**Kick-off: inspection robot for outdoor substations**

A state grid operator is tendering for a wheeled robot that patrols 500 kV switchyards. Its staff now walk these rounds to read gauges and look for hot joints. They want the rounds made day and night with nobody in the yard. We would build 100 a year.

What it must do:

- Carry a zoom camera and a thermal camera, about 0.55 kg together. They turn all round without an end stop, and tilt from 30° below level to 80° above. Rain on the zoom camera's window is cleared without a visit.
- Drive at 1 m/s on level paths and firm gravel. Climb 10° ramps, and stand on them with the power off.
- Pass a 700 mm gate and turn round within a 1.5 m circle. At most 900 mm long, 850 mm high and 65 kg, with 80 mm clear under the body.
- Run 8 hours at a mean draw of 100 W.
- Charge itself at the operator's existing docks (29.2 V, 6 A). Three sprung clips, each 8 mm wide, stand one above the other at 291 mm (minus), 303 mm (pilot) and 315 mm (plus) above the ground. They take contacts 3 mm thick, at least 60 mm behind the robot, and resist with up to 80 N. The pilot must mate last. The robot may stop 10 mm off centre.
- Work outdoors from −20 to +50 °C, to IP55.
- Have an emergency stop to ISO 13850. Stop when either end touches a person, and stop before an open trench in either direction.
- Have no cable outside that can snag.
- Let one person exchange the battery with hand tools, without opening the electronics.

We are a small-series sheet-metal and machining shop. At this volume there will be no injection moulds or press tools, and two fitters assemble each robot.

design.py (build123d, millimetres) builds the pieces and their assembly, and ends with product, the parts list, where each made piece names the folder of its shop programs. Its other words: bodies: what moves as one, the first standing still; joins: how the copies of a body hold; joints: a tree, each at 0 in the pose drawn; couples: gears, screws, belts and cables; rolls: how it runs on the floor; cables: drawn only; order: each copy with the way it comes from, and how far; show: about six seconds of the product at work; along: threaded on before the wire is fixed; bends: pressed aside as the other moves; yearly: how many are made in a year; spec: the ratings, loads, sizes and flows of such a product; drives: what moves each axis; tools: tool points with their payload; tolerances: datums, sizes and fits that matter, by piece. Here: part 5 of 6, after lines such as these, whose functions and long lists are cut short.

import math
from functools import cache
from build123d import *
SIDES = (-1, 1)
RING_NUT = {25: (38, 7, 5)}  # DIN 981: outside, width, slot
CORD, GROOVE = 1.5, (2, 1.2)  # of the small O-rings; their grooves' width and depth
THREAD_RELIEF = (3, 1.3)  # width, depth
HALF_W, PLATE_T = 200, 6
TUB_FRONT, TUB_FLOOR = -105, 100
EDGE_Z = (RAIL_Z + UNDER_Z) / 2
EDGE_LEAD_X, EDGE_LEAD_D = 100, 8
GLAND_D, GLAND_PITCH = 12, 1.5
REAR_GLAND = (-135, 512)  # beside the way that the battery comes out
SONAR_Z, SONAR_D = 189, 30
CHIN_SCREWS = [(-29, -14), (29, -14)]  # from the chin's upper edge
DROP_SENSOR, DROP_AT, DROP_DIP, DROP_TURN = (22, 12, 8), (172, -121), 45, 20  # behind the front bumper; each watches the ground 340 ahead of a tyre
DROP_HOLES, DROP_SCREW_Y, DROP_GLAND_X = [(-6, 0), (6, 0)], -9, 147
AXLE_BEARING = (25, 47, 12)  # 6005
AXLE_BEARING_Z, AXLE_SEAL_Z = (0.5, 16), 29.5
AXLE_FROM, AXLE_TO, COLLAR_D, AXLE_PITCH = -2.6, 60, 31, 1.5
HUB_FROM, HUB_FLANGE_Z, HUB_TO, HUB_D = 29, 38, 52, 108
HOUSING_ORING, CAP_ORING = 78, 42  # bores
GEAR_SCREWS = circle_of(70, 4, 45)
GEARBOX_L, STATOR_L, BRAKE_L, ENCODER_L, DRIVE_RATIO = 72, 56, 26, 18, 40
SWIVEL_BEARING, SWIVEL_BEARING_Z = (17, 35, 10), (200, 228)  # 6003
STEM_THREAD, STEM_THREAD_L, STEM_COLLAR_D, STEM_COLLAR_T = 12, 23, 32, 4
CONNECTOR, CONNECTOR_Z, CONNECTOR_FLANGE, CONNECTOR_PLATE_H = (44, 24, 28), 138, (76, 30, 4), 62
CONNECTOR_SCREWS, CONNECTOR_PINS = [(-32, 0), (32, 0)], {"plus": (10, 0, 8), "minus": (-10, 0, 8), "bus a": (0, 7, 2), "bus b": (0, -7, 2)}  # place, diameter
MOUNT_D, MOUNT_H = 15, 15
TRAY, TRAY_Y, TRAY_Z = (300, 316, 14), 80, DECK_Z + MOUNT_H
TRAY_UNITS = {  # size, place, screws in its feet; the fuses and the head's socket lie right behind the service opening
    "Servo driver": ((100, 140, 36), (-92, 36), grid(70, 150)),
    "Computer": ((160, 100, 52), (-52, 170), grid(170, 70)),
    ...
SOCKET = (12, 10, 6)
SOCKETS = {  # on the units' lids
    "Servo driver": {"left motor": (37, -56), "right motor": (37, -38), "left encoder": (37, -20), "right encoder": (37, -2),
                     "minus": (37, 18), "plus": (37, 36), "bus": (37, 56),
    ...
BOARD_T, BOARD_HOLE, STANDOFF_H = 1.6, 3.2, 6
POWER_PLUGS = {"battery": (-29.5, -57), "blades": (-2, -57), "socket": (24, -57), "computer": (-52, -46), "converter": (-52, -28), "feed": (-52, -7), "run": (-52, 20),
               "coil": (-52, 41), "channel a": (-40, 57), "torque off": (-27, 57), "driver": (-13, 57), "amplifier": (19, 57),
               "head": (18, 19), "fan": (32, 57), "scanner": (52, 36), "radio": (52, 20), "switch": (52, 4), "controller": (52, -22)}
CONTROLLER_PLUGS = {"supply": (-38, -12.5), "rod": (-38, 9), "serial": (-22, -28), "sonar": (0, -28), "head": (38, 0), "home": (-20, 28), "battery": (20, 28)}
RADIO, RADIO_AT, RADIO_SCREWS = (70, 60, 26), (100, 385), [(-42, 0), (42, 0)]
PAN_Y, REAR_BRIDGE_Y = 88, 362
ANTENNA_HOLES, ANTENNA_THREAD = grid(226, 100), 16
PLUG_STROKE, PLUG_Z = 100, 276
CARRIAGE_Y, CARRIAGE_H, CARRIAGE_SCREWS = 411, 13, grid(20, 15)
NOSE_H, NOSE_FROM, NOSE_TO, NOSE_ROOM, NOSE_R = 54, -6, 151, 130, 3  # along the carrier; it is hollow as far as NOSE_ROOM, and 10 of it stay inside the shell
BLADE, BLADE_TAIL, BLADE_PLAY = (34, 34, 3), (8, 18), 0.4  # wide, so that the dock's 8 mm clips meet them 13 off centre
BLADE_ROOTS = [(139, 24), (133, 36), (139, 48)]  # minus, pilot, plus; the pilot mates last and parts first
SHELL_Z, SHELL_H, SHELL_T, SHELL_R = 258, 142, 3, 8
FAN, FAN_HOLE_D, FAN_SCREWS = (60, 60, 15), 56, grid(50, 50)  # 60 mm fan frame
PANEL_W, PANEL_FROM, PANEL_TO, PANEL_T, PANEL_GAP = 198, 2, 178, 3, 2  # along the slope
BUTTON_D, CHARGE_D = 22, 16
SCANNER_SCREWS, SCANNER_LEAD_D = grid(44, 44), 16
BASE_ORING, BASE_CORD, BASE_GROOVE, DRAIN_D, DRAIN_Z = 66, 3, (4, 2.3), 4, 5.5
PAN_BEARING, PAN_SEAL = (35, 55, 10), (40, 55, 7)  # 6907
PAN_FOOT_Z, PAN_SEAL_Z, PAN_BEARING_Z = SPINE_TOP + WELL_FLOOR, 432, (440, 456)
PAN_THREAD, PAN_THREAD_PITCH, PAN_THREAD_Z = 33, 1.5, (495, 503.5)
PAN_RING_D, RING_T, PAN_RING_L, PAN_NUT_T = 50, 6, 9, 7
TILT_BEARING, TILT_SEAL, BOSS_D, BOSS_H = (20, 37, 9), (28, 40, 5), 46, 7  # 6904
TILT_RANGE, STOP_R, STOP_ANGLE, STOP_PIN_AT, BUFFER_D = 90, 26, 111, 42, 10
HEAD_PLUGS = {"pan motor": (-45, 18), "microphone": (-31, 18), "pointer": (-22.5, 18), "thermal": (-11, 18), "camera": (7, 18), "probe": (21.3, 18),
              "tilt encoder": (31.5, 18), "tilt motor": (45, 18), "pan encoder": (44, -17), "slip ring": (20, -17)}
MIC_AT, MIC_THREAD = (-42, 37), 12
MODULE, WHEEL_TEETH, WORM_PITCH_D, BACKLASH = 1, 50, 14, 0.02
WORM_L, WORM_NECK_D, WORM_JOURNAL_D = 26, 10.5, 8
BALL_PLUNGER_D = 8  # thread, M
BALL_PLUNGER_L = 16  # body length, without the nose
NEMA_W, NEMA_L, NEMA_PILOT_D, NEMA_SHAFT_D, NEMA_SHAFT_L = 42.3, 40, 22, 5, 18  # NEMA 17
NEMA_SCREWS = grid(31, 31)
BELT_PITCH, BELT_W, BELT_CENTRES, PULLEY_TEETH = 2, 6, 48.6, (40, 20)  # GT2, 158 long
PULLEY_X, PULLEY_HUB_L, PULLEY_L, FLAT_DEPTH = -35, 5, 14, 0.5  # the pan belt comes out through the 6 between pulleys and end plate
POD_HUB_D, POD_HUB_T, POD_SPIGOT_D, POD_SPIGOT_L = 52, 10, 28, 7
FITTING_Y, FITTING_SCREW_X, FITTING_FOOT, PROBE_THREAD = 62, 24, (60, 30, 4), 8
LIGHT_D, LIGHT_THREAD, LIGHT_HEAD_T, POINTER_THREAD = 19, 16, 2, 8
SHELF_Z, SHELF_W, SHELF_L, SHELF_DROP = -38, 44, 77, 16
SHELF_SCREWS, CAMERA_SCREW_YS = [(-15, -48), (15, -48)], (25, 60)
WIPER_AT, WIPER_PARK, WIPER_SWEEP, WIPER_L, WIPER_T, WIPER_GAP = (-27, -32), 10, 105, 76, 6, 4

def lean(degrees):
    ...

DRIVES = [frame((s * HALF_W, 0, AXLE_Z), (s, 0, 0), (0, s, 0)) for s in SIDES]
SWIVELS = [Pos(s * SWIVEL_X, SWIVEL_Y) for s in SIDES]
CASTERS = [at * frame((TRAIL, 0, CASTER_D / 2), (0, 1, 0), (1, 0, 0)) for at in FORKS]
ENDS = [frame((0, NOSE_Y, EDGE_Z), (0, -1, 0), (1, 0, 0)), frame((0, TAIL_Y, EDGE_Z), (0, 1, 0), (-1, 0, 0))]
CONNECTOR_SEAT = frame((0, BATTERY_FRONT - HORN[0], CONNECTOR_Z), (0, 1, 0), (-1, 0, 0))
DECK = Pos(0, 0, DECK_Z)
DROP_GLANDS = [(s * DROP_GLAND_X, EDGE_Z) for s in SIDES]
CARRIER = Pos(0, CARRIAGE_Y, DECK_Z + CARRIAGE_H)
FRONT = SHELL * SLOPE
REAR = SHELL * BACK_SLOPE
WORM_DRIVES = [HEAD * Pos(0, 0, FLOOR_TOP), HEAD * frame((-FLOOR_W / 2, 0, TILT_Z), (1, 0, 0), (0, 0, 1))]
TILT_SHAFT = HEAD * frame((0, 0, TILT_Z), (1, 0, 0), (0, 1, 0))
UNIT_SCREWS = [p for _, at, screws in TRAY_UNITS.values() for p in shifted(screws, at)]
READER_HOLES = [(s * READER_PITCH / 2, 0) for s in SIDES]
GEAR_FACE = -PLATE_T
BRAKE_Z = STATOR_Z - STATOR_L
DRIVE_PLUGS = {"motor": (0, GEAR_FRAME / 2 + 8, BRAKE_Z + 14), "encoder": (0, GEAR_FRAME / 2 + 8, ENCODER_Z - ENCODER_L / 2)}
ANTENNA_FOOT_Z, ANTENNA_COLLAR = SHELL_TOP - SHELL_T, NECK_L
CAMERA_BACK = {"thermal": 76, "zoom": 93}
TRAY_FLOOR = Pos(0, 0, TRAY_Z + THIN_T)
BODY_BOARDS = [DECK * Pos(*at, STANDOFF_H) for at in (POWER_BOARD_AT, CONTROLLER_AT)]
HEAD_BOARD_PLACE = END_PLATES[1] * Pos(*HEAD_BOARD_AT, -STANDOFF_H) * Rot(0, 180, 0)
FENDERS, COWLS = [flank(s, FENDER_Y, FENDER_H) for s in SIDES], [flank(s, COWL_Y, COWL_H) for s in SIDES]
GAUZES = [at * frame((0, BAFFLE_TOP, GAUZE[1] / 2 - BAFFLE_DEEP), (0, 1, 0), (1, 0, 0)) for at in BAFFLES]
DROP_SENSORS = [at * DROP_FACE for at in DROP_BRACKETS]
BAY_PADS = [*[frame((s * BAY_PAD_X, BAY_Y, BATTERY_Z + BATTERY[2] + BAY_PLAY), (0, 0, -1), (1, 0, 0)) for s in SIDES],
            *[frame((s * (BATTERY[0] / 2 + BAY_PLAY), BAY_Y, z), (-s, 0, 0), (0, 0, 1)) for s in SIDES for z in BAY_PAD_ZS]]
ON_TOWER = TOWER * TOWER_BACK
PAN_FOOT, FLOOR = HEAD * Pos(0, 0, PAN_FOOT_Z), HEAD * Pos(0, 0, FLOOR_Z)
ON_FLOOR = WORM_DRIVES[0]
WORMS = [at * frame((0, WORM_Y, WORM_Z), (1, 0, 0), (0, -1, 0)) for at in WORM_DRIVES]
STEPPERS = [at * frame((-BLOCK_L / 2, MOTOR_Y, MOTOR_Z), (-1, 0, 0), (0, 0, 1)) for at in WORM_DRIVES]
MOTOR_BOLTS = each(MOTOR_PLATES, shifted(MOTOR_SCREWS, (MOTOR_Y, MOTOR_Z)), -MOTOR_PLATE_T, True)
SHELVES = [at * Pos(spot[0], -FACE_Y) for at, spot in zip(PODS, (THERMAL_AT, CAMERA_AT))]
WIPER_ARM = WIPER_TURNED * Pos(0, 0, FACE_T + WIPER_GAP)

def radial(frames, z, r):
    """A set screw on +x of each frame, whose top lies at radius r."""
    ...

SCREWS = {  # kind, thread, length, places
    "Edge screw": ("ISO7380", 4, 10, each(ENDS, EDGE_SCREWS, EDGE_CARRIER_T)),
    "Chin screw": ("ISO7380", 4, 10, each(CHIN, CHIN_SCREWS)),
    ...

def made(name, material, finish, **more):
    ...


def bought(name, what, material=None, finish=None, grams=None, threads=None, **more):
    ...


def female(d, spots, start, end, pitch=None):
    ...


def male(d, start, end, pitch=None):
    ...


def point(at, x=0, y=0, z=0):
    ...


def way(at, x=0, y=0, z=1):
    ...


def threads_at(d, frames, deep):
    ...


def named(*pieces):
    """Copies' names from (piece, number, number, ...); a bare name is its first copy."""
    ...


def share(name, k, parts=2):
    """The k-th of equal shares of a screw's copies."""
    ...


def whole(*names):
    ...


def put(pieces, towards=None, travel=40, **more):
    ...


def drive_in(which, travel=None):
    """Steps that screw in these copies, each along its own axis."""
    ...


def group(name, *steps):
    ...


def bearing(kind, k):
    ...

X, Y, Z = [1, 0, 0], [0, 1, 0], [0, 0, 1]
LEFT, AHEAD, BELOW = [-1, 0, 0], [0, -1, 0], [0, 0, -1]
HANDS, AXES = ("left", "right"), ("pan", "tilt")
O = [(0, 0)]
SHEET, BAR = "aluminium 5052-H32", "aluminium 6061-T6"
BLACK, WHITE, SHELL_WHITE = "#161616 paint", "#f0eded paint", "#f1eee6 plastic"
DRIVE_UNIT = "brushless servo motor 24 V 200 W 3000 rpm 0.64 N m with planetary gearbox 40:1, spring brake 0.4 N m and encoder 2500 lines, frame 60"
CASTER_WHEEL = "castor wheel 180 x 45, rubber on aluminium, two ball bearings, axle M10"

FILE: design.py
STEPPER = "NEMA stepper motor 17, 42 x 40, D shaft 5 x 18, 0.42 N m, 1.7 A"
RAIL = "profile rail and carriage miniature 12, standard, 142 long, 2.84 kN"
ACTUATOR = "electric linear actuator 12 V 0.5 A, 100 N, 10 mm/s, stroke 100, lead screw, end switches and potentiometer"
WIPER_DRIVE = "sealed dc gear motor 12 V 0.2 A, 20 rpm, 0.15 N m, with potentiometer and driver"
SLIP_RING = "capsule slip ring 22 mm, 18 ways of 2 A, for Ethernet"
SCANNER_UNIT = "outdoor laser scanner 360 deg, 25 m, 12 V 4 W, Ethernet"
AERIAL = "omnidirectional antenna 5 GHz with ground plane, on a rubber-sleeved spring foot, N plug"
MICROPHONE = "weatherproof microphone 5 V with preamplifier and wind cap, line output, M12 x 1.5"
HARD_PIN = "hardened dowel pin 6 h6 x 24"
LEVER_SWITCH = "sealed sub microswitch 20 x 10 with leaf lever, 5 V 0.1 A"
EDGE_UNIT = "safety edge 400 long, 26 deep, on a flanged aluminium carrier, normally closed, 24 V"
WORM_WHEEL = "throated worm wheel, module 1, 50 teeth, for a single-start right-hand worm 14, bronze CuSn12Ni, bore {} H7 with keyway"
BALL_PLUNGER = "ball plunger M8 x 16, slot, steel, 15 to 30 N"
LAMP = "LED spotlight 12 V 6 W, three lenses, with foot"

PIECES = {
    **made("Deck", SHEET, BLACK), **made("Tub", SHEET, BLACK), **made("Side plate", SHEET, BLACK), **made("Bumper bar", SHEET, BLACK),
    **made("Sill", SHEET, BLACK), **made("Sonar bezel", "acetal (POM)", "#1c1c1c plastic"), **made("Drop sensor bracket", SHEET, BLACK),
    **made("Lead guard", "PA12", "#1c1c1c plastic"),
    **made("Battery runner", SHEET, BLACK), **made("Connector plate", SHEET, BLACK), **made("Battery bay", SHEET, BLACK), **made("Battery door", SHEET, BLACK),
    **made("Axle housing", BAR, "black anodised aluminium"), **made("Hub", "steel C45", "zinc steel"),
    **made("Axle", "steel C45", "zinc steel", threads=male(AXLE_BEARING[0], HUB_TO, AXLE_TO, AXLE_PITCH)),
    **made("Axle spacer", "stainless steel 303", "stainless steel"), **made("Stem spacer", "stainless steel 303", "stainless steel"),
    **made("Hub cap", BAR, "#96705a paint"), **made("Rim", "aluminium A356", "#e9e9ec paint"), **made("Tyre", "rubber NR", "#1e1e20 rubber"),
    **made("Swivel housing", BAR, "black anodised aluminium"), **made("Caster stem", "steel C45", "zinc steel"),
    **made("Fork crown", "mild steel S235", BLACK), **made("Fork cheek", "mild steel S235", BLACK),
    **made("Door gasket", "foam", "black foam"), **made("Battery pad", "foam", "black foam"), **made("Electronics tray", SHEET, "aluminium"),
    **made("Bridge", SHEET, "aluminium"), **made("Power board", "FR4", "green plastic"), **made("Controller board", "FR4", "green plastic"),
    **made("Contact carrier", "acetal (POM)", "#1c1c1c plastic"), **made("Contact blade", "copper", "tin"), **made("Rod seat", BAR, "aluminium"),
    **made("Home switch bracket", SHEET, "aluminium"), **made("Plug nose", "PA12", "#1c1c1c plastic"),
    **made("Shell", "ASA", SHELL_WHITE), **made("Shell gasket", "foam", "black foam"), **made("Fender", "PA12", "#2c2c2e plastic"),
    **made("Cowl", "PA12", "#1c1c28 plastic"), **made("Vent baffle", "PA12", "#1c1c1c plastic"), **made("Panel gasket", "foam", "black foam"),
    **made("Port gasket", "foam", "black foam"), **made("Spine gasket", "foam", "black foam"), **made("Fan baffle", "PA12", "#1c1c1c plastic"), **made("Shell lug", SHEET, "aluminium"),
    **made("Front panel", SHEET, "#8c8c96 paint"), **made("Shell bush", BAR, "aluminium"), **made("Spine", SHEET, "#3a3b44 paint"),
    **made("Tower wall", SHEET, "#3a3b44 paint"), **made("Tower back", SHEET, "#3a3b44 paint"),
    **made("Head base", BAR, WHITE), **made("Pan hub", BAR, "black anodised aluminium"), **made("Head floor", BAR, WHITE),
    **made("Pan shaft", "stainless steel 303", "stainless steel", threads=male(PAN_THREAD, PAN_THREAD_Z[0] + THREAD_RELIEF[0] - PAN_FOOT_Z, PAN_THREAD_Z[1] - PAN_FOOT_Z, PAN_THREAD_PITCH)),
    **made("Pan spacer", "stainless steel 303", "stainless steel"),
    **made("Pan nut", "brass C360", "brass", threads=female(PAN_THREAD, O, 0, PAN_NUT_T, PAN_THREAD_PITCH)),
    **made("Slip ring bracket", SHEET, "aluminium"), **made("Worm block", BAR, "aluminium"), **made("Worm", "alloy steel 42CrMo4", "steel"),
    **made("Motor plate", SHEET, "aluminium"), **made("Left end plate", BAR, WHITE), **made("Right end plate", BAR, WHITE),
    **made("Tie bar", BAR, "aluminium"), **made("Tilt shaft", "stainless steel 303", "stainless steel"), **made("Head board", "FR4", "green plastic"),
    **made("Cover gasket", "foam", "black foam"), **made("Head cover", SHEET, WHITE),
    **made("Pod body", "aluminium 6063-T6", WHITE), **made("Pod hub", BAR, "aluminium"), **made("Pod gasket", "rubber EPDM", "#d8d8d8 rubber"),
    **made("Pod back", SHEET, WHITE), **made("Thermal face", BAR, WHITE), **made("Camera face", BAR, WHITE), **made("Camera bracket", SHEET, "aluminium"),
    **made("Wiper arm", BAR, "black anodised aluminium"), **made("Wiper blade", "rubber EPDM", "black rubber"), **made("Probe hood", "PA12", "#f0eded plastic"),

    **{name: {"bought": f"{kind} {'' if kind == 'TAPPING' else 'M'}{d}x{length}", "finish": "stainless steel"} for name, (kind, d, length, _) in SCREWS.items()},
    **bought("Pod set screw", "cone point set screw ISO 4027, M5 x 16", "stainless steel 304", "stainless steel", 2, male(5, 0, -14)),
    **bought("Caster bolt", "ISO4017 M10x75", finish="stainless steel"), **bought("Caster nut", "ISO7040 M10", finish="stainless steel"),
    **bought("Stem nut", "ISO7040 M12", finish="stainless steel"),
    **bought("Bridge nut", "CLINCH M5"), **bought("Base nut", "CLINCH M5"), **bought("Tab nut", "CLINCH M4"), **bought("Tray nut", "CLINCH M4"),
    **bought("Spine pin", "weld pin ISO 13918 UT, 6 x 25, AlMg3", "aluminium 5754", "aluminium", 2),
    **bought("Cable gland", "GLAND M12", finish="black plastic"), **bought("Drop lead gland", "GLAND M12", finish="black plastic"),
    **bought("End plate dowel", "ISO2338 4x16"), **bought("Block pin", "ISO2338 4x12"),
    **bought("Tilt dog", HARD_PIN, "bearing steel", "ground steel", 5), **bought("Stop pin", HARD_PIN, "bearing steel", "ground steel", 5),
    **{f"{name} washer": {"bought": f"ISO7089 M{d}", "finish": "stainless steel"} for name, d in (("Stepper", 3), ("Bridge", 5), ("Wheel", 6), ("Stem", STEM_THREAD))},
    **{f"{name} O-ring": {"bought": f"ORING {bore}x{cord}"} for name, bore, cord in (
        ("Housing", HOUSING_ORING, CORD), ("Cap", CAP_ORING, CORD), ("Base", BASE_ORING, BASE_CORD), ("Pod", POD_SPIGOT_D, CORD))},
    **bought("Worm shim", "shim ring DIN 988, 16 x 22 x 0.3", "spring steel", "steel", 0.4),
    **bought("Pan worm wheel", WORM_WHEEL.format(PAN_BEARING[0]), "phosphor bronze", "bronze", 150),
    **bought("Tilt worm wheel", WORM_WHEEL.format(TILT_BEARING[0]), "phosphor bronze", "bronze", 190),
    **bought("Worm plunger", BALL_PLUNGER, "mild steel", "blackened steel", 4.79, male(BALL_PLUNGER_D, -BALL_PLUNGER_L, 0)),
    **bought("Plunger ball", BALL_PLUNGER, "hardened steel", "hardened steel", 0.372),
    **bought("Wave washer", "wave spring washer for bearing 6904, 36.6 x 30 x 0.4, 4 high unloaded, 65 N at 2", "spring steel", "bright steel", 1, flexible=True),
    **bought("Pan wave spring", "wave spring washer for bearing 6907, 54.5 x 48 x 0.7, four waves, 2.5 high unloaded, 240 N at 1.3", "spring steel", "bright steel", 3, flexible=True),
    **bought("Hub nut", "slotted ring nut DIN 981, M25 x 1.5", "steel C45", "zinc steel", 31, female(AXLE_BEARING[0], O, 0, RING_NUT[AXLE_BEARING[0]][1], AXLE_PITCH)),
    **bought("Lead grommet", "oval cable sleeve 24 x 10, EPDM", "rubber EPDM", "black rubber", 0.6),
    **bought("Drain valve", "duckbill drain valve for a 10 hole in 3 mm sheet, EPDM", "rubber EPDM", "black rubber", 1),
    **bought("Antenna washer", "sealing washer 19 x 25 x 1.5, EPDM", "rubber EPDM", "black rubber", 0.4),
    **bought("Bush washer", "sealing washer 10 x 18 x 1.5, EPDM", "rubber EPDM", "black rubber", 0.3),
    **bought("Wear strip", "clip-on wear strip 20 x 10 for a 6 mm bar, UHMW polyethylene, cut to length", "HDPE", "#e8e8e0 plastic", 34),
    **bought("Bay pad", "self-adhesive microcellular polyurethane strip 10 x 3 with a slip film, 70 kPa at a third, cut to length", "foam", "black foam", 2),
    **bought("Tray trim", "edge trim for 2 mm sheet, cut to length", "rubber EPDM", "black rubber", 6),
    **bought("Bridge trim", "edge trim for 3 mm sheet, cut to length", "rubber EPDM", "black rubber", 3),
    **bought("Fan filter", "filter mat G3, 5 thick, cut round", "foam", "grey foam", 0.5), **bought("Vent gauze", "wire gauze, 0.3 mesh, cut to size", "stainless steel 304", "stainless steel", 2),
    **bought("Axle bearing outer", "BEARING 6005"), **bought("Axle bearing inner", "BEARING 6005"),
    **bought("Swivel bearing outer", "BEARING 6003"), **bought("Swivel bearing inner", "BEARING 6003"),
    **bought("Pulley bearing outer", "BEARING 608"), **bought("Pulley bearing inner", "BEARING 608"),
    **bought("Worm bearing outer", "BEARING 698"), **bought("Worm bearing inner", "BEARING 698"),
    **bought("Pan bearing outer", "ball bearing 6907-2RS 35 x 55 x 10", "bearing steel", "steel", 50), **bought("Pan bearing inner", "ball bearing 6907-2RS 35 x 55 x 10", "bearing steel", "steel", 25),
    **bought("Tilt bearing outer", "ball bearing 6904-2RS 20 x 37 x 9", "bearing steel", "steel", 25), **bought("Tilt bearing inner", "ball bearing 6904-2RS 20 x 37 x 9", "bearing steel", "steel", 12),
    **bought("Axle seal", "rotary shaft seal 35 x 47 x 7, type A, nbr", "rubber", "black rubber", 10),
    **bought("Pan seal", "rotary shaft seal 40 x 55 x 7, type A, nbr", "rubber", "black rubber", 14),
    **bought("Tilt seal", "rotary shaft seal 28 x 40 x 5, type A, nbr", "rubber", "black rubber", 7),
    **bought("Axle circlip", "retaining ring for shafts, DIN 471, 25 x 1.2", "spring steel", "blackened spring steel", 2),
    **bought("Stem circlip", "retaining ring for shafts, DIN 471, 17 x 1", "spring steel", "blackened spring steel", 1),
    **bought("Hub key", "feather key 6 x 6 x 18, DIN 6885 form A", "steel C45", "steel", 5),
    **{name: bought(name, "feather key 4 x 4 x 16, DIN 6885 form A", "steel C45", "steel", 2)[name] for name in ("Worm wheel key", "Pod key")},
    **{name: bought(name, "lock nut M12 x 1.5", "nickel-plated brass", "nickel", 2, female(12, O, 0, 3, GLAND_PITCH))[name] for name in ("Gland nut", "Drop gland nut", "Breather nut")},
    **bought("Sensor nut", "lock nut M30 x 1.5", "nickel-plated brass", "nickel", 17, female(SONAR_D, O, 0, 5, 1.5)),
    **bought("Panel nut", "panel nut M16 x 1", "nickel-plated brass", "nickel", 3, female(16, O, 0, 3, 1)),

    **bought("Board standoff", "hexagon standoff M3 x 6, male and female", "nickel-plated brass", "nickel", 1.4, male(3, 0, -6) + female(3, O, STANDOFF_H, 1)),
    **bought("Tray mount", "rubber buffer mount 15 x 15 M4, stud 10 mm and tapped hole", "rubber", "black rubber", 8, male(4, 0, -10) + female(4, O, MOUNT_H, MOUNT_H - 7)),
    **{name: bought(name, "bonding insert M4, flange 14", "stainless steel 304", "stainless steel", 3, female(4, O, PANEL_GAP, -SHELL_T - 1.5))[name]
       for name in ("Panel insert", "Door insert")},
    **bought("Stop buffer", "rubber buffer sleeve 5 x 10 x 10", "rubber", "black rubber", 0.5),
    **bought("Head breather", "membrane vent plug M12 x 1.5, IP67", "brass", "#9a6f4c paint", 9, male(12, 0, -6, GLAND_PITCH)),
    **bought("Pod breather", "membrane vent plug M12 x 1.5, IP67, black", "PA6", "black plastic", 2, male(12, 0, -6, GLAND_PITCH)),

    **bought("Gearbox case", DRIVE_UNIT, "steel", "aluminium", 700, female(5, GEAR_SCREWS, GEAR_FACE, GEAR_FACE - 12)),
    **bought("Gearbox output", DRIVE_UNIT, "steel", "steel", 350), **bought("Drive motor stator", DRIVE_UNIT, "laminated steel", "black paint", 620),
    **bought("Drive motor rotor", DRIVE_UNIT, "steel", "steel", 330), **bought("Drive brake", DRIVE_UNIT, "steel", "dark grey paint", 320),
    **bought("Drive encoder", DRIVE_UNIT, "PA6", "black plastic", 60),
    **bought("Caster wheel centre", CASTER_WHEEL, "aluminium", "#77777a paint", 480), **bought("Caster tyre", CASTER_WHEEL, "rubber", "#3e3a3a rubber", 520),
    **bought("Caster wheel sleeve", CASTER_WHEEL, "steel", "zinc steel", 40),
    **bought("Edge carrier", EDGE_UNIT, "aluminium", BLACK, 90), **bought("Safety edge", EDGE_UNIT, "rubber EPDM", "#1a1a1a rubber", 100),
    **bought("Ultrasonic sensor", "ultrasonic range sensor M30 x 1.5, 12 V 0.5 W, 3 m, IP67", "brass", "brass", 110, male(SONAR_D, 0, -40, 1.5)),
    **bought("Drop sensor", "time-of-flight distance switch 10 to 36 V 0.3 W, 1 m, 10 ms, on while it sees the ground, for sunlight, IP67", "PBT", "black plastic", 6, female(3, DROP_HOLES, 0, 5)),
    **bought("Inertial unit", "inertial measuring unit 5 V 0.5 W, USB", "aluminium", "#d07a22 paint", 60, female(4, CHIN_SCREWS, 0, 8)),
    **bought("Battery", "LiFePO4 battery pack 25.6 V 40 Ah with protection board, thermistor, heater, coulomb counter, RS-485 and blind-mate socket", "ABS", "#2d4f86 plastic", 10000),
    **bought("Battery connector", "blind-mate battery connector, two poles 60 A and two signal pins on a floating insert", "PA6-GF30", "black plastic", 70),
    **bought("Servo driver", "two-channel servo driver 24 V, 2 x 12 A, 30 A peak, with soft start, brake chopper, safe torque off in two channels, logic supply, limit inputs, "
             "brake outputs with their own supply and release terminals, CAN", "aluminium", "dark grey paint", 480),
    **bought("Computer", "fanless industrial computer 15 to 36 V 30 W", "aluminium", "black anodised aluminium", 1000),
    **bought("Ethernet switch", "industrial Ethernet switch, five ports, 12 V 3 W", "aluminium", "#2f5d8a paint", 180),
    **bought("Amplifier", "class D amplifier 12 V, line input, 3 W into 8 ohm", "aluminium", "black anodised aluminium", 40),
    **bought("Contactor", "dc contactor 50 A with mirror contact, coil 24 V 2 W", "PBT-GF30", "black plastic", 150),
    **bought("Converter", "dc-dc converter, 18 to 36 V in, regulated 24 V 1.5 A out, short-circuit proof", "aluminium", "aluminium", 120),
    **bought("Safety relay", "safety relay 24 V 2 W, two channels, inputs for a stop button and two safety edges, monitored reset, four contacts 6 A", "PA6", "#e0b820 plastic", 160),
    **bought("Fuse block", "fuse block, two ways, with blade fuses 10 A 58 V", "PBT-GF30", "#b02a22 plastic", 50),
    **bought("Fuse holder", "fuse holder with midi fuse 40 A 58 V", "PBT-GF30", "#b02a22 plastic", 40),
    **bought("Head socket", "keyed junction socket, 18 ways of 2 A, shielded for Ethernet", "PBT-GF30", "black plastic", 30),
    **bought("Radio", "wireless bridge 5 GHz, 12 V 5 W, with N socket for an outside antenna", "aluminium", "grey paint", 160),
    **bought("Plug rail", RAIL, "stainless steel", "ground steel", 92), **bought("Plug carriage", RAIL, "stainless steel", "steel", 34, female(3, CARRIAGE_SCREWS, CARRIAGE_H, CARRIAGE_H - 3.5)),
    **bought("Push rod case", ACTUATOR, "aluminium", "dark grey paint", 110), **bought("Push rod", ACTUATOR, "aluminium", "aluminium", 20),
    **bought("Limit switch", LEVER_SWITCH, "PBT", "black plastic", 2), **bought("Switch lever", LEVER_SWITCH, "stainless spring steel 301", "stainless steel", 0.2, flexible=True),
    **bought("Fan", "fan 60 x 15, 12 V 1.5 W, IP55", "PBT", "black plastic", 35), **bought("Speaker", "weatherproof speaker 60 x 60, 8 ohm 3 W", "ABS", "black plastic", 60),
    **bought("Emergency stop button", "emergency stop button 22 mm, 40 mm head, twist release", "PA6", "red plastic", 28, male(BUTTON_D, 0, -14, 1.5)),
    **bought("Stop contact block", "contact block 2 NC 24 V 6 A with ring nut M22", "PA6", "#e0b820 plastic", 32, female(BUTTON_D, O, 0, -14, 1.5)),
    **bought("Push button", "push button head 22 mm, flush, spring return, IP65", "PA6", "#2f5d8a plastic", 15, male(BUTTON_D, 0, -14, 1.5)),
    **bought("Button contact block", "contact block 1 NO 24 V 6 A with ring nut M22", "PA6", "grey plastic", 22, female(BUTTON_D, O, 0, -14, 1.5)),
    **bought("Main switch knob", "selector head 22 mm, two positions", "PA6", "black plastic", 22, male(BUTTON_D, 0, -14, 1.5)),
    **bought("Main switch", "rotary switch block 32 V 40 A with ring nut M22", "PA6", "grey plastic", 120, female(BUTTON_D, O, 0, -14, 1.5)),
    **bought("Charge socket", "circular socket GX16, three poles 7 A, with cap", "zinc", "nickel", 16, male(CHARGE_D, 0, -14, 1)),
    **bought("Laser scanner", SCANNER_UNIT, "aluminium", "#8fb4d8 paint", 200, female(3, SCANNER_SCREWS, 0, 7)), **bought("Scanner window", SCANNER_UNIT, "PC", "#141418 plastic", 50),
    **bought("Antenna socket", "N bulkhead socket, M16 x 1", "nickel-plated brass", "nickel", 35, male(ANTENNA_THREAD, 0, -14, 1) + male(ANTENNA_THREAD, ANTENNA_COLLAR, 16, 1)),
    **bought("Antenna mast", AERIAL, "glass fibre", "#b4bccb paint", 130, female(ANTENNA_THREAD, O, 0, 15, 1)), **bought("Antenna top", AERIAL, "ASA", "#55565a plastic", 50),

    **bought("Stepper motor", STEPPER, "laminated steel", "black paint", 220, female(3, NEMA_SCREWS, 0, -4.5)), **bought("Stepper rotor", STEPPER, "steel", "steel", 60),
    **{name: bought(name, f"timing pulley GT2, {teeth} teeth, 6 mm belt, bore {bore}, 14 long", "aluminium 6061", "aluminium", grams,
                    threads_at(3, radial([Pos()], PULLEY_HUB_L / 2, hub / 2), (hub - bore) / 2))[name]
       for name, teeth, bore, hub, grams in (("Worm pulley", PULLEY_TEETH[0], WORM_JOURNAL_D, 18, 14), ("Motor pulley", PULLEY_TEETH[1], NEMA_SHAFT_D, 15, 5))},
    **bought("Timing belt", "timing belt GT2, 2 mm pitch, 6 wide, endless, 158 long", "rubber", "black rubber", 1.2, flexible=True),
    **bought("Slip ring", SLIP_RING, "PC", "black plastic", 25), **bought("Slip ring rotor", SLIP_RING, "PC", "#c8a040 plastic", 5),
    **bought("Pan encoder ring", "absolute magnetic encoder ring 50 with hub, bore 35", "stainless steel", "dark grey paint", 58),
    **bought("Pan encoder reader", "absolute encoder reader 18 bit, 5 V, side mount", "aluminium", "#2f5d8a paint", 6, female(3, READER_HOLES, 0, 5)),
    **bought("Tilt encoder ring", "absolute magnetic encoder ring 40, bore 20", "stainless steel", "dark grey paint", 45),
    **bought("Tilt encoder reader", "absolute encoder reader 18 bit, 5 V, face mount", "aluminium", "#2f5d8a paint", 6),
    **bought("Microphone", MICROPHONE, "aluminium", "#b4c2da paint", 45, male(MIC_THREAD, 0, -12, GLAND_PITCH)), **bought("Microphone cap", MICROPHONE, "foam", "#3c3c40 foam", 2),
    **bought("Thermal window", "germanium window 54 x 3, carbon coated", "germanium", "#1b1b1e plastic", 37),
    **bought("Camera window", "toughened glass window 60 x 3, coated", "glass", "#101014 plastic", 21),
    **bought("Range finder", "laser range finder 5 V 0.5 W, M16 x 1", "aluminium", "#35353a plastic", 14, male(LIGHT_THREAD, 0, -24, 1)),
    **bought("Laser pointer", "laser pointer module 5 V 1 mW, M8", "brass", "copper", 7, male(POINTER_THREAD, 0, -26)),
    **bought("Illuminator", "infrared LED illuminator 12 V 1 W, M16 x 1", "aluminium", "#35353a plastic", 14, male(LIGHT_THREAD, 0, -24, 1)),
    **{name: bought(name, what, "aluminium", "#26262a paint", grams, female(3, [(0, y) for y in CAMERA_SCREW_YS], SHELF_Z, SHELF_Z + 5))[name] for name, what, grams in (
        ("Thermal camera", "thermal network camera 384 x 288, 15 mm lens, 12 V 3 W, with outputs for lamp and range finder", 230),
        ("Zoom camera", "network zoom camera 32x, 2688 x 1520, 12 V 6 W, with audio line input, and outputs for wiper and lights", 320))},
    **bought("Wiper motor", WIPER_DRIVE, "steel", "steel", 22), **bought("Wiper shaft", WIPER_DRIVE, "stainless steel", "stainless steel", 3),
    **bought("Lamp", LAMP, "aluminium", "#ecebe2 paint", 190), **bought("Lamp reflector", LAMP, "PC", "#b4b492 plastic", 5),
    **bought("Climate probe", "temperature and humidity probe 5 V, one-wire output, M8", "PA6", "#3c3c40 plastic", 12, male(PROBE_THREAD, 0, -6)),
}

BODIES = {"chassis": named("Deck")}
JOINTS, COUPLES, JOINS, MOTORS = [], [], [], []
ORDER = [
    put("Tub"), put(("Battery runner", 1, 2), Z, 150), put("Connector plate", Z, 150), put("Battery bay", Z, 150),
    put(("Side plate", 1), LEFT), put(("Side plate", 2), X),
    put(("Bumper bar", 1), AHEAD), put(("Bumper bar", 2), Y), put("Deck", Z), put("Sill", Z),
    put(("Wear strip", 1, 2), path=[[0, 0, 10], [0, 245, 0]]), *[put(("Bay pad", n + 1), path=[way(at, z=4), [0, 200, 0]]) for n, at in enumerate(BAY_PADS)],
    put(("Cable gland", 1), path=[[0, -9, 0], [0, 0, -60]]), put("Gland nut", path=[[0, 70, 0], [0, 10, 0], [0, 0, 40]]), put(("Cable gland", 2), Z, 12),
    put(("Drop lead gland", 1, 2), path=[[0, 80, 0], [0, 0, 40]]), put(("Drop gland nut", 1, 2), path=[[0, -9, 0], [0, 0, -60]]),
    *[step for k, hand in enumerate(HANDS) for step in (
        group(f"{hand} drop sensor", put(("Drop sensor bracket", k + 1)), put(("Drop sensor", k + 1), way(DROP_SENSORS[k]), 20), *drive_in(share("Drop sensor screw", k))),
        put(f"@{hand} drop sensor", BELOW, 40))], *drive_in("Drop bracket screw"),
    *[put([("Edge carrier", n), ("Safety edge", n)], towards) for n, towards in ((1, AHEAD), (2, Y))], *drive_in("Edge screw"), put(("Drain valve", 1, 2), BELOW, 10),
    put("Sonar bezel", path=[[0, -10, 0], [0, 0, -10], [0, -70, 0]]), put("Ultrasonic sensor", AHEAD, 100), put("Sensor nut", path=[[0, 80, 0], [0, 0, 100]]),
    put("Inertial unit", path=[[0, 3, 3], [0, 90, 0], [0, 0, 150]]), *drive_in("Chin screw"),
    put(("Door insert", 1, 2, 3, 4), path=[[0, -140, 0], [0, 0, 150]]), put("Battery connector", Y, 270), *drive_in("Connector screw"),
]
JOINS += [[*named(a, b), "weld"] for a, b in (  # TIG fillets; the spine's pins are stud-welded
    ("Battery bay", "Tub"), ("Connector plate", "Tub"), *[(("Battery runner", k), other) for k in (1, 2) for other in ("Tub", "Connector plate")],
    ("Sill", "Deck"), ("Tub", "Deck"), ("Tower wall", "Spine"), ("Tower back", "Spine"), ("Tower back", "Tower wall"), *[(("Spine pin", n), "Spine") for n in (1, 2)],
    *[(("Side plate", k), other) for k in (1, 2) for other in ("Tub", "Deck", ("Bumper bar", 1), ("Bumper bar", 2))])]


def hinge(name, on, at, axis=None, **more):
    JOINTS.append({"name": name, "type": "hinge", "on": on, "moves": name, "at": point(at), "axis": axis or way(at), **more})


def join(kind, *pairs):
    JOINS.extend([*named(a, b), kind] for a, b in pairs)


CASTER_STEPS = []
for k, (s, hand) in enumerate(zip(SIDES, HANDS)):
    n, first, second = k + 1, 2 * k + 1, 2 * k + 2
    washers = ("Wheel washer", *share("Wheel bolt", k)[1:])
    out, inward = [s, 0, 0], [-s, 0, 0]
    BODIES[f"{hand} wheel"] = named(*[(p, n) for p in ("Axle", "Axle spacer", "Axle circlip", "Hub", "Hub key", "Hub nut", "Hub cap", "Cap O-ring", "Rim", "Tyre", "Gearbox output")],
                                    ("Axle bearing inner", first, second), washers, share("Wheel bolt", k), share("Hub cap screw", k))
    BODIES[f"{hand} rotor"] = named(("Drive motor rotor", n))
    BODIES[f"{hand} swivel"] = named(*[(p, n) for p in ("Fork crown", "Caster stem", "Stem spacer", "Stem circlip", "Stem washer", "Stem nut", "Caster wheel sleeve", "Caster bolt", "Caster nut")],
                                     ("Swivel bearing inner", first, second), ("Fork cheek", first, second))
    BODIES[f"{hand} caster"] = named(("Caster wheel centre", n), ("Caster tyre", n))
    hinge(f"{hand} wheel", "chassis", DRIVES[k] * Pos(0, 0, AXLE_BEARING_Z[1]), X)
    hinge(f"{hand} rotor", "chassis", DRIVES[k] * Pos(0, 0, BRAKE_Z), X)
    hinge(f"{hand} swivel", "chassis", SWIVELS[k] * Pos(0, 0, SWIVEL_BEARING_Z[0]))
    hinge(f"{hand} caster", f"{hand} swivel", CASTERS[k])
    COUPLES.append({"follows": f"{hand} rotor", "drive": f"{hand} wheel", "ratio": DRIVE_RATIO, "between": named(("Drive motor rotor", n), ("Gearbox output", n)), "unit": True})
    MOTORS.append({"joint": f"{hand} wheel", "by": named(("Drive motor stator", n), ("Drive motor rotor", n)), "rated": 22, "peak": 50, "speed": 450, "brake": True})
    join("press", (("Axle seal", n), ("Axle housing", n)), *[((f"{kind} bearing {ring}", b), (seat, n)) for b in (first, second) for kind, ring, seat in (
        ("Axle", "outer", "Axle housing"), ("Axle", "inner", "Axle"), ("Swivel", "outer", "Swivel housing"), ("Swivel", "inner", "Caster stem"))])
    join("snap", (("Axle circlip", n), ("Axle", n)), (("Drain valve", n), "Tub"), (("Stem circlip", n), ("Caster stem", n)))
    join("weld", (("Fork cheek", first), ("Fork crown", n)), (("Fork cheek", second), ("Fork crown", n)))
    join("overmould", (("Tyre", n), ("Rim", n)))
    ORDER += [
        put([(p, n) for p in ("Gearbox case", "Gearbox output", "Drive motor stator", "Drive motor rotor", "Drive brake", "Drive encoder")],
            path=[[-s * 33, 0, 0], [0, 0, 50], [0, 62, 0], [-s * 80, 0, 0], [0, 0, 110]]),
        group(f"{hand} shaft", put(("Axle", n)), put(("Hub key", n), way(DRIVES[k], -1, 0, 0), 10)),
        group(f"{hand} axle", put(("Axle housing", n)), put(bearing("Axle", first), inward, 20), put(("Axle spacer", n), out, 26), put(bearing("Axle", second), out, 22),
              put(f"@{hand} shaft", out, 42), put(("Axle circlip", n), inward, 8), put(("Axle seal", n), out, 33), put(("Housing O-ring", n), inward, 10)),
        put(f"@{hand} axle", out, 35), *drive_in(share("Gearbox screw", k)), put(("Hub", n), out, 33), put(("Hub nut", n), out, 10),
        put(("Cap O-ring", n), out, 11), put(("Hub cap", n), out, 10), *drive_in(share("Hub cap screw", k)),
        group(f"{hand} road wheel", put(("Rim", n)), put(("Tyre", n), in_place="poured")),  # the rubber is pressed and cured on the rim
        put(f"@{hand} road wheel", out, 50), put(washers, out, 25), *drive_in(share("Wheel bolt", k)),
    ]
    CASTER_STEPS += [
        group(f"{hand} fork", put(("Fork crown", n)), put(("Fork cheek", first, second), BELOW, 10)),
        group(f"{hand} caster", put(("Swivel housing", n)), put(bearing("Swivel", first), BELOW, 12), put(("Stem spacer", n), Z, 40), put(bearing("Swivel", second), Z, 22),
              put(("Caster stem", n), BELOW, 45), put(("Stem circlip", n), Z, 12), put(f"@{hand} fork", BELOW, 25), put(("Stem washer", n), BELOW, 110), put(("Stem nut", n), BELOW, 110),
              put([(p, n) for p in ("Caster wheel centre", "Caster tyre", "Caster wheel sleeve")], BELOW, 110),
              put(("Caster bolt", n), way(CASTERS[k]), 78), put(("Caster nut", n), way(CASTERS[k], z=-1), 18)),
        put(f"@{hand} caster", BELOW, 30), *drive_in(share("Swivel screw", k)),
    ]

BODIES["plug"] = named("Contact carrier", "Plug nose", "Plug carriage", "Push rod", ("Contact blade", 1, 2, 3), ("Clevis screw", 2), *whole("Carriage screw", "Nose screw"))
JOINTS.append({"name": "plug", "type": "slide", "on": "chassis", "moves": "plug", "at": [0, CARRIAGE_Y, PLUG_Z], "axis": Y, "range": [0, PLUG_STROKE]})
MOTORS.append({"joint": "plug", "by": named("Push rod case", "Push rod"), "rated": 100, "peak": 150, "speed": 10})
join("glue", ("Shell gasket", "Deck"), ("Panel gasket", "Shell"), ("Port gasket", "Shell"), ("Spine gasket", "Shell"), ("Door gasket", "Battery door"),
     *[((p, n), "Shell") for p in ("Vent baffle", "Fan baffle", "Panel insert") for n in (1, 2)], *[(("Door insert", n), "Tub") for n in (1, 2, 3, 4)],
     *[(("Battery pad", n), "Battery door") for n in (1, 2)], *[(("Bay pad", n + 1), "Battery bay") for n in range(len(BAY_PADS))],
     *[(("Vent gauze", n), ("Vent baffle", n)) for n in (1, 2)])
join("clamp", *[(("Wear strip", n), ("Battery runner", n)) for n in (1, 2)])
join("glue", *[(("Contact blade", n), "Plug nose") for n in (1, 2, 3)])  # potted in epoxy
# Each trim is a strip that is pushed round the edge and grips it; drawn as a closed ring
join("snap", ("Tray trim", "Electronics tray"), *[(("Bridge trim", n), ("Bridge", n)) for n in (1, 2)])
join("press", *[(("Bridge nut", b + 1), ("Bridge", b // 4 + 1)) for b in range(8)], *[(("Tab nut", n), "Spine") for n in (1, 2)],
     *[(("Base nut", n), "Spine") for n in (1, 2, 3, 4)], *[(("Tray nut", n + 1), "Electronics tray") for n in range(len(UNIT_SCREWS))])
ORDER += [
    put("Battery", Y, 245), group("door", put("Battery door"), put(["Door gasket", ("Battery pad", 1, 2)], AHEAD, 10)), put("@door", Y, 20), *drive_in("Door screw"),
    put("Lead guard", BELOW, 40), *drive_in("Guard screw"),  # once the rear edge's lead is through its gland
    *CASTER_STEPS,  # later the pack comes out between the casters, once they trail
    put(["Plug rail", "Plug carriage"], Z, 20), *drive_in("Rail screw"), put("Rod seat", Z), *drive_in("Seat screw"),
    put("Contact carrier", Z, 20), *drive_in("Carriage screw"), put(["Push rod case", "Push rod"], Z), *drive_in("Clevis screw"),
    group("home switch", put("Home switch bracket"), put(["Limit switch", "Switch lever"], X, 40), *drive_in("Home switch screw")),
    put("@home switch", path=[[0, -3, 0], [0, 0, 40]]), *drive_in("Home bracket screw"),
    put(("Tray mount", 1, 2, 3, 4), Z, 14),
    group("electronics", put("Electronics tray"), put(("Tray nut", *range(1, len(UNIT_SCREWS) + 1)), BELOW, 5), put("Tray trim", Z, 10),
          put(list(TRAY_UNITS), Z, 20), *drive_in("Unit screw, thread lock")),
    put("@electronics", Z, 50), *drive_in("Tray screw"),
    put("Radio", Z), *drive_in("Radio screw"), put(("Board standoff", *range(1, 9)), Z, 10), put(["Power board", "Controller board"], Z, 20), *drive_in(("Board screw", *range(1, 9))),
    group("front bridge", put("Bridge"), put(("Bridge nut", 1, 2, 3, 4), BELOW, 10), put("Bridge trim", Z, 10)), put("@front bridge", Z, 90),
    group("rear bridge", put(("Bridge", 2)), put(("Bridge nut", 5, 6, 7, 8), BELOW, 10), put(("Bridge trim", 2), Z, 10),
          put("Antenna socket", Z, 18), put(("Panel nut", 2), BELOW, 15)),
    put("@rear bridge", Z, 90), put(("Bridge washer", *range(1, 9)), Z, 10), *drive_in("Bridge screw"), put("Shell gasket", Z, 170),
    put(("Shell lug", 1, 2, 3, 4), Z, 30), *drive_in("Lug bolt"),
    group("shell", put("Shell"), put("Panel gasket", way(FRONT), 10), put("Port gasket", way(REAR), 10), put(("Panel insert", 1, 2), way(FRONT, z=-1), 10),
          put("Fan filter", way(COWLS[0]), 20),
          *[step for k, inner in enumerate(("Fan", "Speaker")) for step in (
              put(("Fender", k + 1), way(COWLS[k]), 20), *drive_in(share("Fender screw", k)),
              group(f"{HANDS[k]} baffle", put(("Vent baffle", k + 1)), put(("Vent gauze", k + 1), way(GAUZES[k]), 10)), put(f"@{HANDS[k]} baffle", way(COWLS[k], z=-1), 30),
              put(inner, way(COWLS[k], z=-1), 20),
              put(("Fan baffle", k + 1), way(COWLS[k], z=-1), 20), put(("Cowl", k + 1), way(COWLS[k]), 20), *drive_in(share("Cowl screw", k)))]),
    put("@shell", Z, 170), *drive_in("Rim screw"), put(("Bush washer", *range(1, 9)), Z, 8), put(("Shell bush", *range(1, 9)), Z, 8), put("Spine gasket", Z, 20),
    group("nose", put("Plug nose"), put(("Contact blade", 1, 2, 3), Y, 40)), put("@nose", Y, 185), *drive_in("Nose screw"),
]

PAN_PARTS = ["Pan hub", "Pan seal", ("Pan bearing outer", 1, 2), "Pan wave spring", "Head floor", "Slip ring rotor", "Slip ring bracket", "Pan encoder reader", "Left end plate", "Right end plate",
             ("End plate dowel", 1, 2, 3, 4), ("Block pin", 1, 2, 3, 4), "Wave washer", "Test port screw", "Tilt encoder reader", "Head board", ("Board standoff", 9, 10, 11, 12), ("Board screw", 9, 10, 11, 12),
             "Head cover", "Head breather", "Microphone", "Microphone cap", ("Gland nut", 2), ("Tie bar", 1, 2), ("Stepper washer", *range(1, len(MOTOR_BOLTS) + 1)),
             *[(p, 1, 2) for p in ("Pulley bearing outer", "Worm bearing outer", "Worm plunger", "Plunger ball")],
             *[(p, 1, 2) for p in ("Worm block", "Worm shim", "Motor plate", "Stepper motor", "Timing belt", "Tilt bearing outer", "Tilt seal", "Stop pin", "Stop buffer", "Cover gasket")],
             *whole("Floor screw", "Bracket screw", "Pan reader screw", "Tilt reader screw", "Block screw", "Motor plate screw", "Stepper screw", "End plate screw", "Tie screw", "Cover screw")]
TILT_PARTS = ["Tilt shaft", "Lead grommet", "Tilt worm wheel", ("Worm wheel key", 2), "Tilt encoder ring", "Tilt dog", "Thermal face", "Camera face", "Thermal window", "Camera window",
              "Range finder", "Laser pointer", "Thermal camera", "Zoom camera", "Wiper motor", "Lamp", "Lamp reflector", "Climate probe", "Probe hood", ("Pod gasket", 1, 2, 3, 4),
              *[(p, 1, 2) for p in ("Tilt bearing inner", "Pod body", "Pod hub", "Pod O-ring", "Pod key", "Pod back", "Pod breather", "Breather nut", "Illuminator", "Camera bracket")],
              *whole("Pod hub screw", "Pod set screw", "Face screw", "Back screw", "Shelf screw", "Camera screw", "Fitting screw", "Wiper motor screw")]
BODIES |= {"pan": named(*PAN_PARTS), "tilt": named(*TILT_PARTS), "wiper": named("Wiper arm", "Wiper shaft", "Wiper blade", "Wiper set screw")}
hinge("pan", "chassis", FLOOR)
hinge("tilt", "pan", TILT_SHAFT, range=[-TILT_RANGE, TILT_RANGE])
hinge("wiper", "tilt", WIPER_ARM, Y, range=[0, WIPER_SWEEP])
MOTORS.append({"joint": "wiper", "by": named("Wiper motor", "Wiper shaft"), "rated": 0.15, "peak": 0.3, "speed": 120})
# Worms and wheels run in synthetic worm gear grease, which the sealed housing keeps clean. The plungers press them together with 42 N: no play up to 2.9 N m.
WORM_STEPS = []
for k, axis in enumerate(AXES):
    n, first, second, at = k + 1, 2 * k + 1, 2 * k + 2, WORM_DRIVES[k]
    to_pulley, outward = way(at, -1, 0, 0), way(at, 0, 1, 0)
    BODIES[f"{axis} worm"] = named(("Worm", n), ("Worm pulley", n), ("Worm pulley screw", n), ("Pulley bearing inner", n), ("Worm bearing inner", n))
    BODIES[f"{axis} motor"] = named(("Stepper rotor", n), ("Motor pulley", n), ("Motor pulley screw", n))
    hinge(f"{axis} worm", "pan", WORMS[k])
    hinge(f"{axis} motor", "pan", STEPPERS[k], way(WORMS[k]))
    COUPLES += [  # the pan wheel stands still, and its worm walks round it
        {"follows": f"{axis} worm", "drive": axis, "ratio": SIDES[k] * WHEEL_TEETH, "between": named(("Worm", n), f"{axis.title()} worm wheel")},
        {"follows": f"{axis} motor", "drive": f"{axis} worm", "between": named(("Motor pulley", n), ("Worm pulley", n)), "belt": f"Timing belt-{n}"}]
    MOTORS.append({"joint": axis, "by": named(("Stepper motor", n), ("Stepper rotor", n)), "rated": 4, "peak": 8, "speed": (60, 12)[k]})
    plate = ("Left end plate", "Right end plate")[k]
    join("press", *[((f"{kind} bearing inner", n), ("Worm", n)) for kind in ("Pulley", "Worm")], (("Pulley bearing outer", n), ("Worm block", n)),
         (("Pan bearing inner", n), "Pan shaft"), (("Tilt seal", n), plate), (("Stop buffer", n), ("Stop pin", n)),
         *[(("End plate dowel", b), "Head floor") for b in (first, second)], *[(("Block pin", b), ("Head floor", "Left end plate")[k]) for b in (first, second)])
    join("glue", (("Cover gasket", n), plate))
    WORM_STEPS.append([
        group(f"{axis} worm", put(("Worm", n)), put(bearing("Pulley", n), to_pulley, 30), put(bearing("Worm", n), way(at, 1, 0, 0), 8)),
        group(f"{axis} block", put(("Worm block", n)), put(f"@{axis} worm", to_pulley, 60), put(("Worm shim", n), to_pulley, 25), put([("Worm plunger", n), ("Plunger ball", n)], outward, 18)),
        put(f"@{axis} block", outward, 60), *drive_in(share("Block screw", k)),
        group(f"{axis} motor", put(("Motor plate", n)), put([("Stepper motor", n), ("Stepper rotor", n)], way(at, 1, 0, 0), 28),
              put(("Stepper washer", *share("Stepper screw", k)[1:]), to_pulley, 20), *drive_in(share("Stepper screw", k))),
        put(f"@{axis} motor", to_pulley, 75), *drive_in(share("Motor plate screw", k)),
        put(("Worm pulley", n), to_pulley, 20), *drive_in(("Worm pulley screw", n), 45),
        put(("Motor pulley", n), to_pulley, 22), *drive_in(("Motor pulley screw", n)),
        put(("Timing belt", n), in_place="wound")])  # it is laid over both pulleys, and the motor slid to tighten it
join("press", ("Pan seal", "Pan hub"), ("Pan bearing outer", "Pan hub"), ("Tilt bearing outer", "Left end plate"), ("Lead grommet", "Tilt shaft"))
join("glue", ("Tilt encoder ring", "Tilt shaft"), ("Tilt dog", "Tilt shaft"), *[(("Stop pin", n), "Right end plate") for n in (1, 2)])  # retaining compound
join("glue", ("Thermal window", "Thermal face"), ("Camera window", "Camera face"), ("Wiper blade", "Wiper arm"))  # elastic polyurethane
ORDER += [
    group("pan hub", put("Pan hub"), put(bearing("Pan", 1), BELOW, 20), put("Pan seal", BELOW, 10), put("Pan spacer", Z, 20), put("Pan wave spring", Z, 20), put(bearing("Pan", 2), Z, 12)),
    group("tilt stage", put("Tilt shaft"), put("Tilt dog", Z, 10), put("Lead grommet", BELOW, 12), put(("Worm wheel key", 2), AHEAD, 8), put("Tilt worm wheel", LEFT, 70),
          put("Tilt encoder ring", X, 55), put(bearing("Tilt", 2), X, 45),
          group("left end", put("Left end plate"), put(bearing("Tilt", 1), X, 12), put(("Tilt seal", 1), LEFT, 10), put(("Block pin", 3, 4), X, 10), put("Head breather", LEFT, 10),
                put(("Cover gasket", 1), X, 15), *drive_in("Test port screw")),
          put("@left end", LEFT, 55), *WORM_STEPS[1], put(("Tie bar", 1, 2), Z, 40), *drive_in(share("Tie screw", 0))),
    group("right end", put("Right end plate"), put("Wave washer", LEFT, 14), put(("Tilt seal", 2), X, 10), put(("Stop pin", 1, 2), LEFT, 10), put(("Stop buffer", 1, 2), LEFT, 12),
          put(("Cover gasket", 2), LEFT, 25), put("Tilt encoder reader", LEFT, 25), *drive_in("Tilt reader screw"), put(("Board standoff", 9, 10, 11, 12), LEFT, 10),
          put("Head board", LEFT, 20), *drive_in(("Board screw", 9, 10, 11, 12))),
    group("cover", put("Head cover"), put(["Microphone", "Microphone cap"], Z, 15), put(("Gland nut", 2), BELOW, 15)),
    group("reader", put("Slip ring bracket"), put("Pan encoder reader", BELOW, 40), *drive_in("Pan reader screw")),
    group("floor", put("Head floor"), put(("End plate dowel", 1, 2), LEFT, 10), put(("End plate dowel", 3, 4), X, 10), put(("Block pin", 1, 2), Z, 10)),
    group("base", put("Head base"), put("Pan shaft", Z, 26), *drive_in("Pan shaft screw"), put("@pan hub", Z, 75), put("@floor", Z, 50), *drive_in("Floor screw"),  # on the press table
          put(("Worm wheel key", 1), Y, 60), put("Pan worm wheel", Z), put("Pan encoder ring", Z, 18), put("Pan nut", Z, 12),
          put(["Slip ring", "Slip ring rotor"], Z, 30), *drive_in("Slip ring screw"), *WORM_STEPS[0], put("@reader", Z, 55), *drive_in("Bracket screw"), put("Base O-ring", BELOW, 10)),
    group("spine", put("Spine"), put("Tower wall", Z), put("Tower back", Y, 125), put(("Spine pin", 1, 2), BELOW, 5),
          put(("Tab nut", 1, 2), way(FRONT, z=-1), 5), put(("Base nut", 1, 2, 3, 4), BELOW, 5),
          put(["Laser scanner", "Scanner window"], Z, 10), *drive_in("Scanner screw"),
          put(["Emergency stop button", ("Push button", 1, 2), "Main switch knob", "Charge socket"], Y, 16), put("Stop contact block", path=[[0, -14, 0], [0, 0, -200]]),
          put(("Button contact block", 1, 2), path=[[0, -14, 0], [0, 0, -150]]), put("Main switch", path=[[0, -14, 0], [0, 0, -100]]),
          put("Panel nut", path=[[0, -14, 0], [0, 0, -100]]), put("@base", Z, 10), *drive_in("Base screw"),
          put("@tilt stage", LEFT, 170), put("@right end", X, 65), *drive_in("End plate screw"), *drive_in(share("Tie screw", 1))),  # both axes are run in on the bench
    put("@spine", Z, 35), *drive_in("Spine screw"), put("Front panel", way(FRONT), 20), *drive_in("Panel screw"),  # first the head's lead is plugged in behind it
    put("Antenna washer", Z, 16), put(["Antenna mast", "Antenna top"], Z, 16),
]
FACE_STEPS = [
    [put("Thermal face"), put(["Thermal window", "Range finder", "Laser pointer"], AHEAD, 30)],
    [put("Camera face"), put(["Camera window", ("Illuminator", 1, 2)], AHEAD, 30), put(["Wiper motor", "Wiper shaft"], Y, 22), *drive_in("Wiper motor screw"),
     group("wiper", put("Wiper arm"), put("Wiper blade", Y, 5)), put("@wiper", AHEAD, 10), *drive_in("Wiper set screw")]]
ROOF_STEPS = [[put(["Lamp", "Lamp reflector"], Z, 10)], [put("Climate probe", Z, 10), put("Probe hood", Z, 70)]]
for k, (s, hand) in enumerate(zip(SIDES, HANDS)):
    n = k + 1
    ORDER += [
        group(f"{hand} camera", put(("Camera bracket", n)), put(("Thermal camera", "Zoom camera")[k], Z, 10), *drive_in(share("Camera screw", k))),
        group(f"{hand} face", *FACE_STEPS[k], put(f"@{hand} camera", Y, 45), *drive_in(share("Shelf screw", k))),
        group(f"{hand} pod hub", put(("Pod hub", n)), put(("Pod O-ring", n), [s, 0, 0], 8)),
        group(f"{hand} pod", put(("Pod body", n)), put(f"@{hand} pod hub", [-s, 0, 0], 10), *drive_in(share("Pod hub screw", k)), put(("Pod breather", n), [s, 0, 0], 10),
              put(("Breather nut", n), path=[[-s * 10, 0, 0], [0, 110, 0]]), *ROOF_STEPS[k], *drive_in(share("Fitting screw", k))),
        put(("Pod key", n), Z, 10), put(f"@{hand} pod", [s, 0, 0], 40), *drive_in(share("Pod set screw", k)),
        put(("Pod gasket", n), AHEAD, 10), put(f"@{hand} face", AHEAD, 100), *drive_in(share("Face screw", k)),
    ]
# The camera leads are drawn through the tilt shaft and plugged at both ends; only then are pods and housing shut.
ORDER += [put(("Pod gasket", 3, 4), Y, 10), put(("Pod back", 1, 2), Y, 10), *drive_in("Back screw"), put("@cover", Z, 155), *drive_in("Cover screw")]


# ======== Wiring
def on(at, x=0, y=0, z=0):
    return (at * Pos(x, y, z)).position


def socket(unit, name, aside=0):
    at, high = (DECK * Pos(*RADIO_AT), RADIO[2]) if unit == "Radio" else (TRAY_FLOOR * Pos(*TRAY_UNITS[unit][1]), TRAY_UNITS[unit][0][2])
    return on(at * Pos(aside, 0), *SOCKETS[unit][name], high + SOCKET[2])


PLUG_H, TERMINAL_H = BOARD_T + 6, BOARD_T + 10


def power(name, aside=0):
    return on(BODY_BOARDS[0] * Pos(aside, 0), *POWER_PLUGS[name], TERMINAL_H if name in ("battery", "blades", "socket", "head") else PLUG_H)


def control(name):
    return on(BODY_BOARDS[1], *CONTROLLER_PLUGS[name], PLUG_H)


def over(start, z, end):
    """Corners from start up or down to height z, across, and on to end."""
    start, end = Vector(start), Vector(end)
    return [start, Vector(start.X, start.Y, z), Vector(end.X, end.Y, z), end]


def run(d, body, corners):
    """Points and directions along corners, each rounded to 3.3 diameters."""
    line = [Vector(c) for c in corners]
    ways = [(b - a).normalized() for a, b in zip(line, line[1:])]
    stations = [(line[0], ways[0])]
    for corner, before, after in zip(line[1:], ways, ways[1:]):
        reach = 3.3 * d * lean(before.get_angle(after) / 2)
        stations += [(corner - before * reach, before), (corner + after * reach, after)]
    stations.append((line[-1], ways[-1]))
    return [[body, [round(v, 2) for v in at], [round(v, 3) for v in towards]] for at, towards in stations]


def cable(d, colour, corners, body="chassis", then=None):
    """then: the body and the corners beyond a joint."""
    return {"d": d, "finish": f"{colour} rubber", "through": run(d, body, corners) + (run(d, *then) if then else [])}


def from_tub(start, slot, z, end):
    """From below, through the tray's slot at (x, y), over height z to a socket."""
    return [*start, *over((*slot, Vector(start[-1]).Z), z, end)]


def behind(start, y, z, end):
    """Like over, but in a bow back to y, which leaves the fuses free."""
    corners = over(start, z, end)
    return [*corners[:2], Vector((start.X + end.X) / 2, y, z), *corners[2:]]


def from_drive(k, plug, high):
    return [on(DRIVES[k], *DRIVE_PLUGS[plug]), on(DRIVES[k], 0, high, DRIVE_PLUGS[plug][2])]


def from_rear_edge(x, z, end):
    """Under the deck and out of the battery's way to its gland, and forward at height z."""
    below = [*[on(ENDS[1], EDGE_LEAD_X, 0, deep) for deep in (-PLATE_T - 1, -20)], on(ENDS[1], -REAR_GLAND[0], -5.5, -45)]
    return [*below, (*REAR_GLAND, EDGE_Z - 5.5), (*REAR_GLAND, 330), (x, 450, 330), (x, TRAY_Y + TRAY[1] / 2, z), (end.X, end.Y, z), end]


def from_battery(pole):
    """Up from the connector, in front of its plate."""
    return [on(CONNECTOR_SEAT, -CONNECTOR_PINS[pole][0], y, -PLATE_T - 5.5) for y in (CONNECTOR[1] / 2, 76)]


def to_tower(start, z, riser, spot, depth):
    """From a socket over height z and up the riser at (x, y) to the back of a part on the tower."""
    end = on(ON_TOWER, *spot, -depth)
    return [*over(start, z, (riser[0], REAR_BRIDGE_Y + riser[1], end.Z)), end]


def from_blade(k, colour):
    """Forward through the nose's sleeve, then in a free bow to the side, and on to the power board."""
    start, end = on(CARRIER, 0, BLADE_ROOTS[k][0] - BLADE_TAIL[1], BLADE_ROOTS[k][1]), power("blades", 5 - 5 * k)
    turn = on(CARRIER, 0, NOSE_FROM - 20, BLADE_ROOTS[k][1])
    anchor = Vector(-78, turn.Y + PLUG_STROKE / 2, start.Z)
    return cable(3, colour, [start, turn, turn - (16, 0, 0)], "plug", ("chassis", [anchor, Vector(end.X, anchor.Y, start.Z), Vector(end.X, end.Y, start.Z), end]))


def from_baffle(k, end):
    """Over the trough's edge, and through the bridge's window."""
    start = [on(COWLS[k], 0, y, -z) for y, z in ((FAN[1] / 2, 10), (FAN[1] / 2 + 12, 10), (FAN[1] / 2 + 12, 55))]
    return [*start, Vector(end.X, end.Y, start[-1].Z), end]

def from_drop_sensor(k):
    """From its inner side, round and through its gland into the tub."""
    s, (x, z) = SIDES[k], DROP_GLANDS[k]
    start = on(DROP_SENSORS[k], -s * DROP_SENSOR[0] / 2, 0, DROP_SENSOR[2] / 2)
    return [start, (x, start.Y - abs(start.X - x) * lean(DROP_TURN), z), (x, TUB_FRONT + 60, z)]


def in_head(*corners):
    """Corners from the pan axis, and from the housing's floor."""
    return [on(ON_FLOOR, *c) for c in corners]


def to_head_board(name, reach):
    return [on(HEAD_BOARD_PLACE, *HEAD_PLUGS[name], PLUG_H + reach), on(HEAD_BOARD_PLACE, *HEAD_PLUGS[name], PLUG_H)]


def camera_back(k, x, z, behind=0):
    return on(SHELVES[k], x, list(CAMERA_BACK.values())[k] + behind, z)


def in_pod(k, start, x, z):
    """From the back of a part in a pod, round to its camera's terminal."""
    turn = camera_back(k, x, z, 12)
    return cable(2, "grey", [*start, Vector(start[-1].X, turn.Y, start[-1].Z), turn, camera_back(k, x, z)], "tilt")
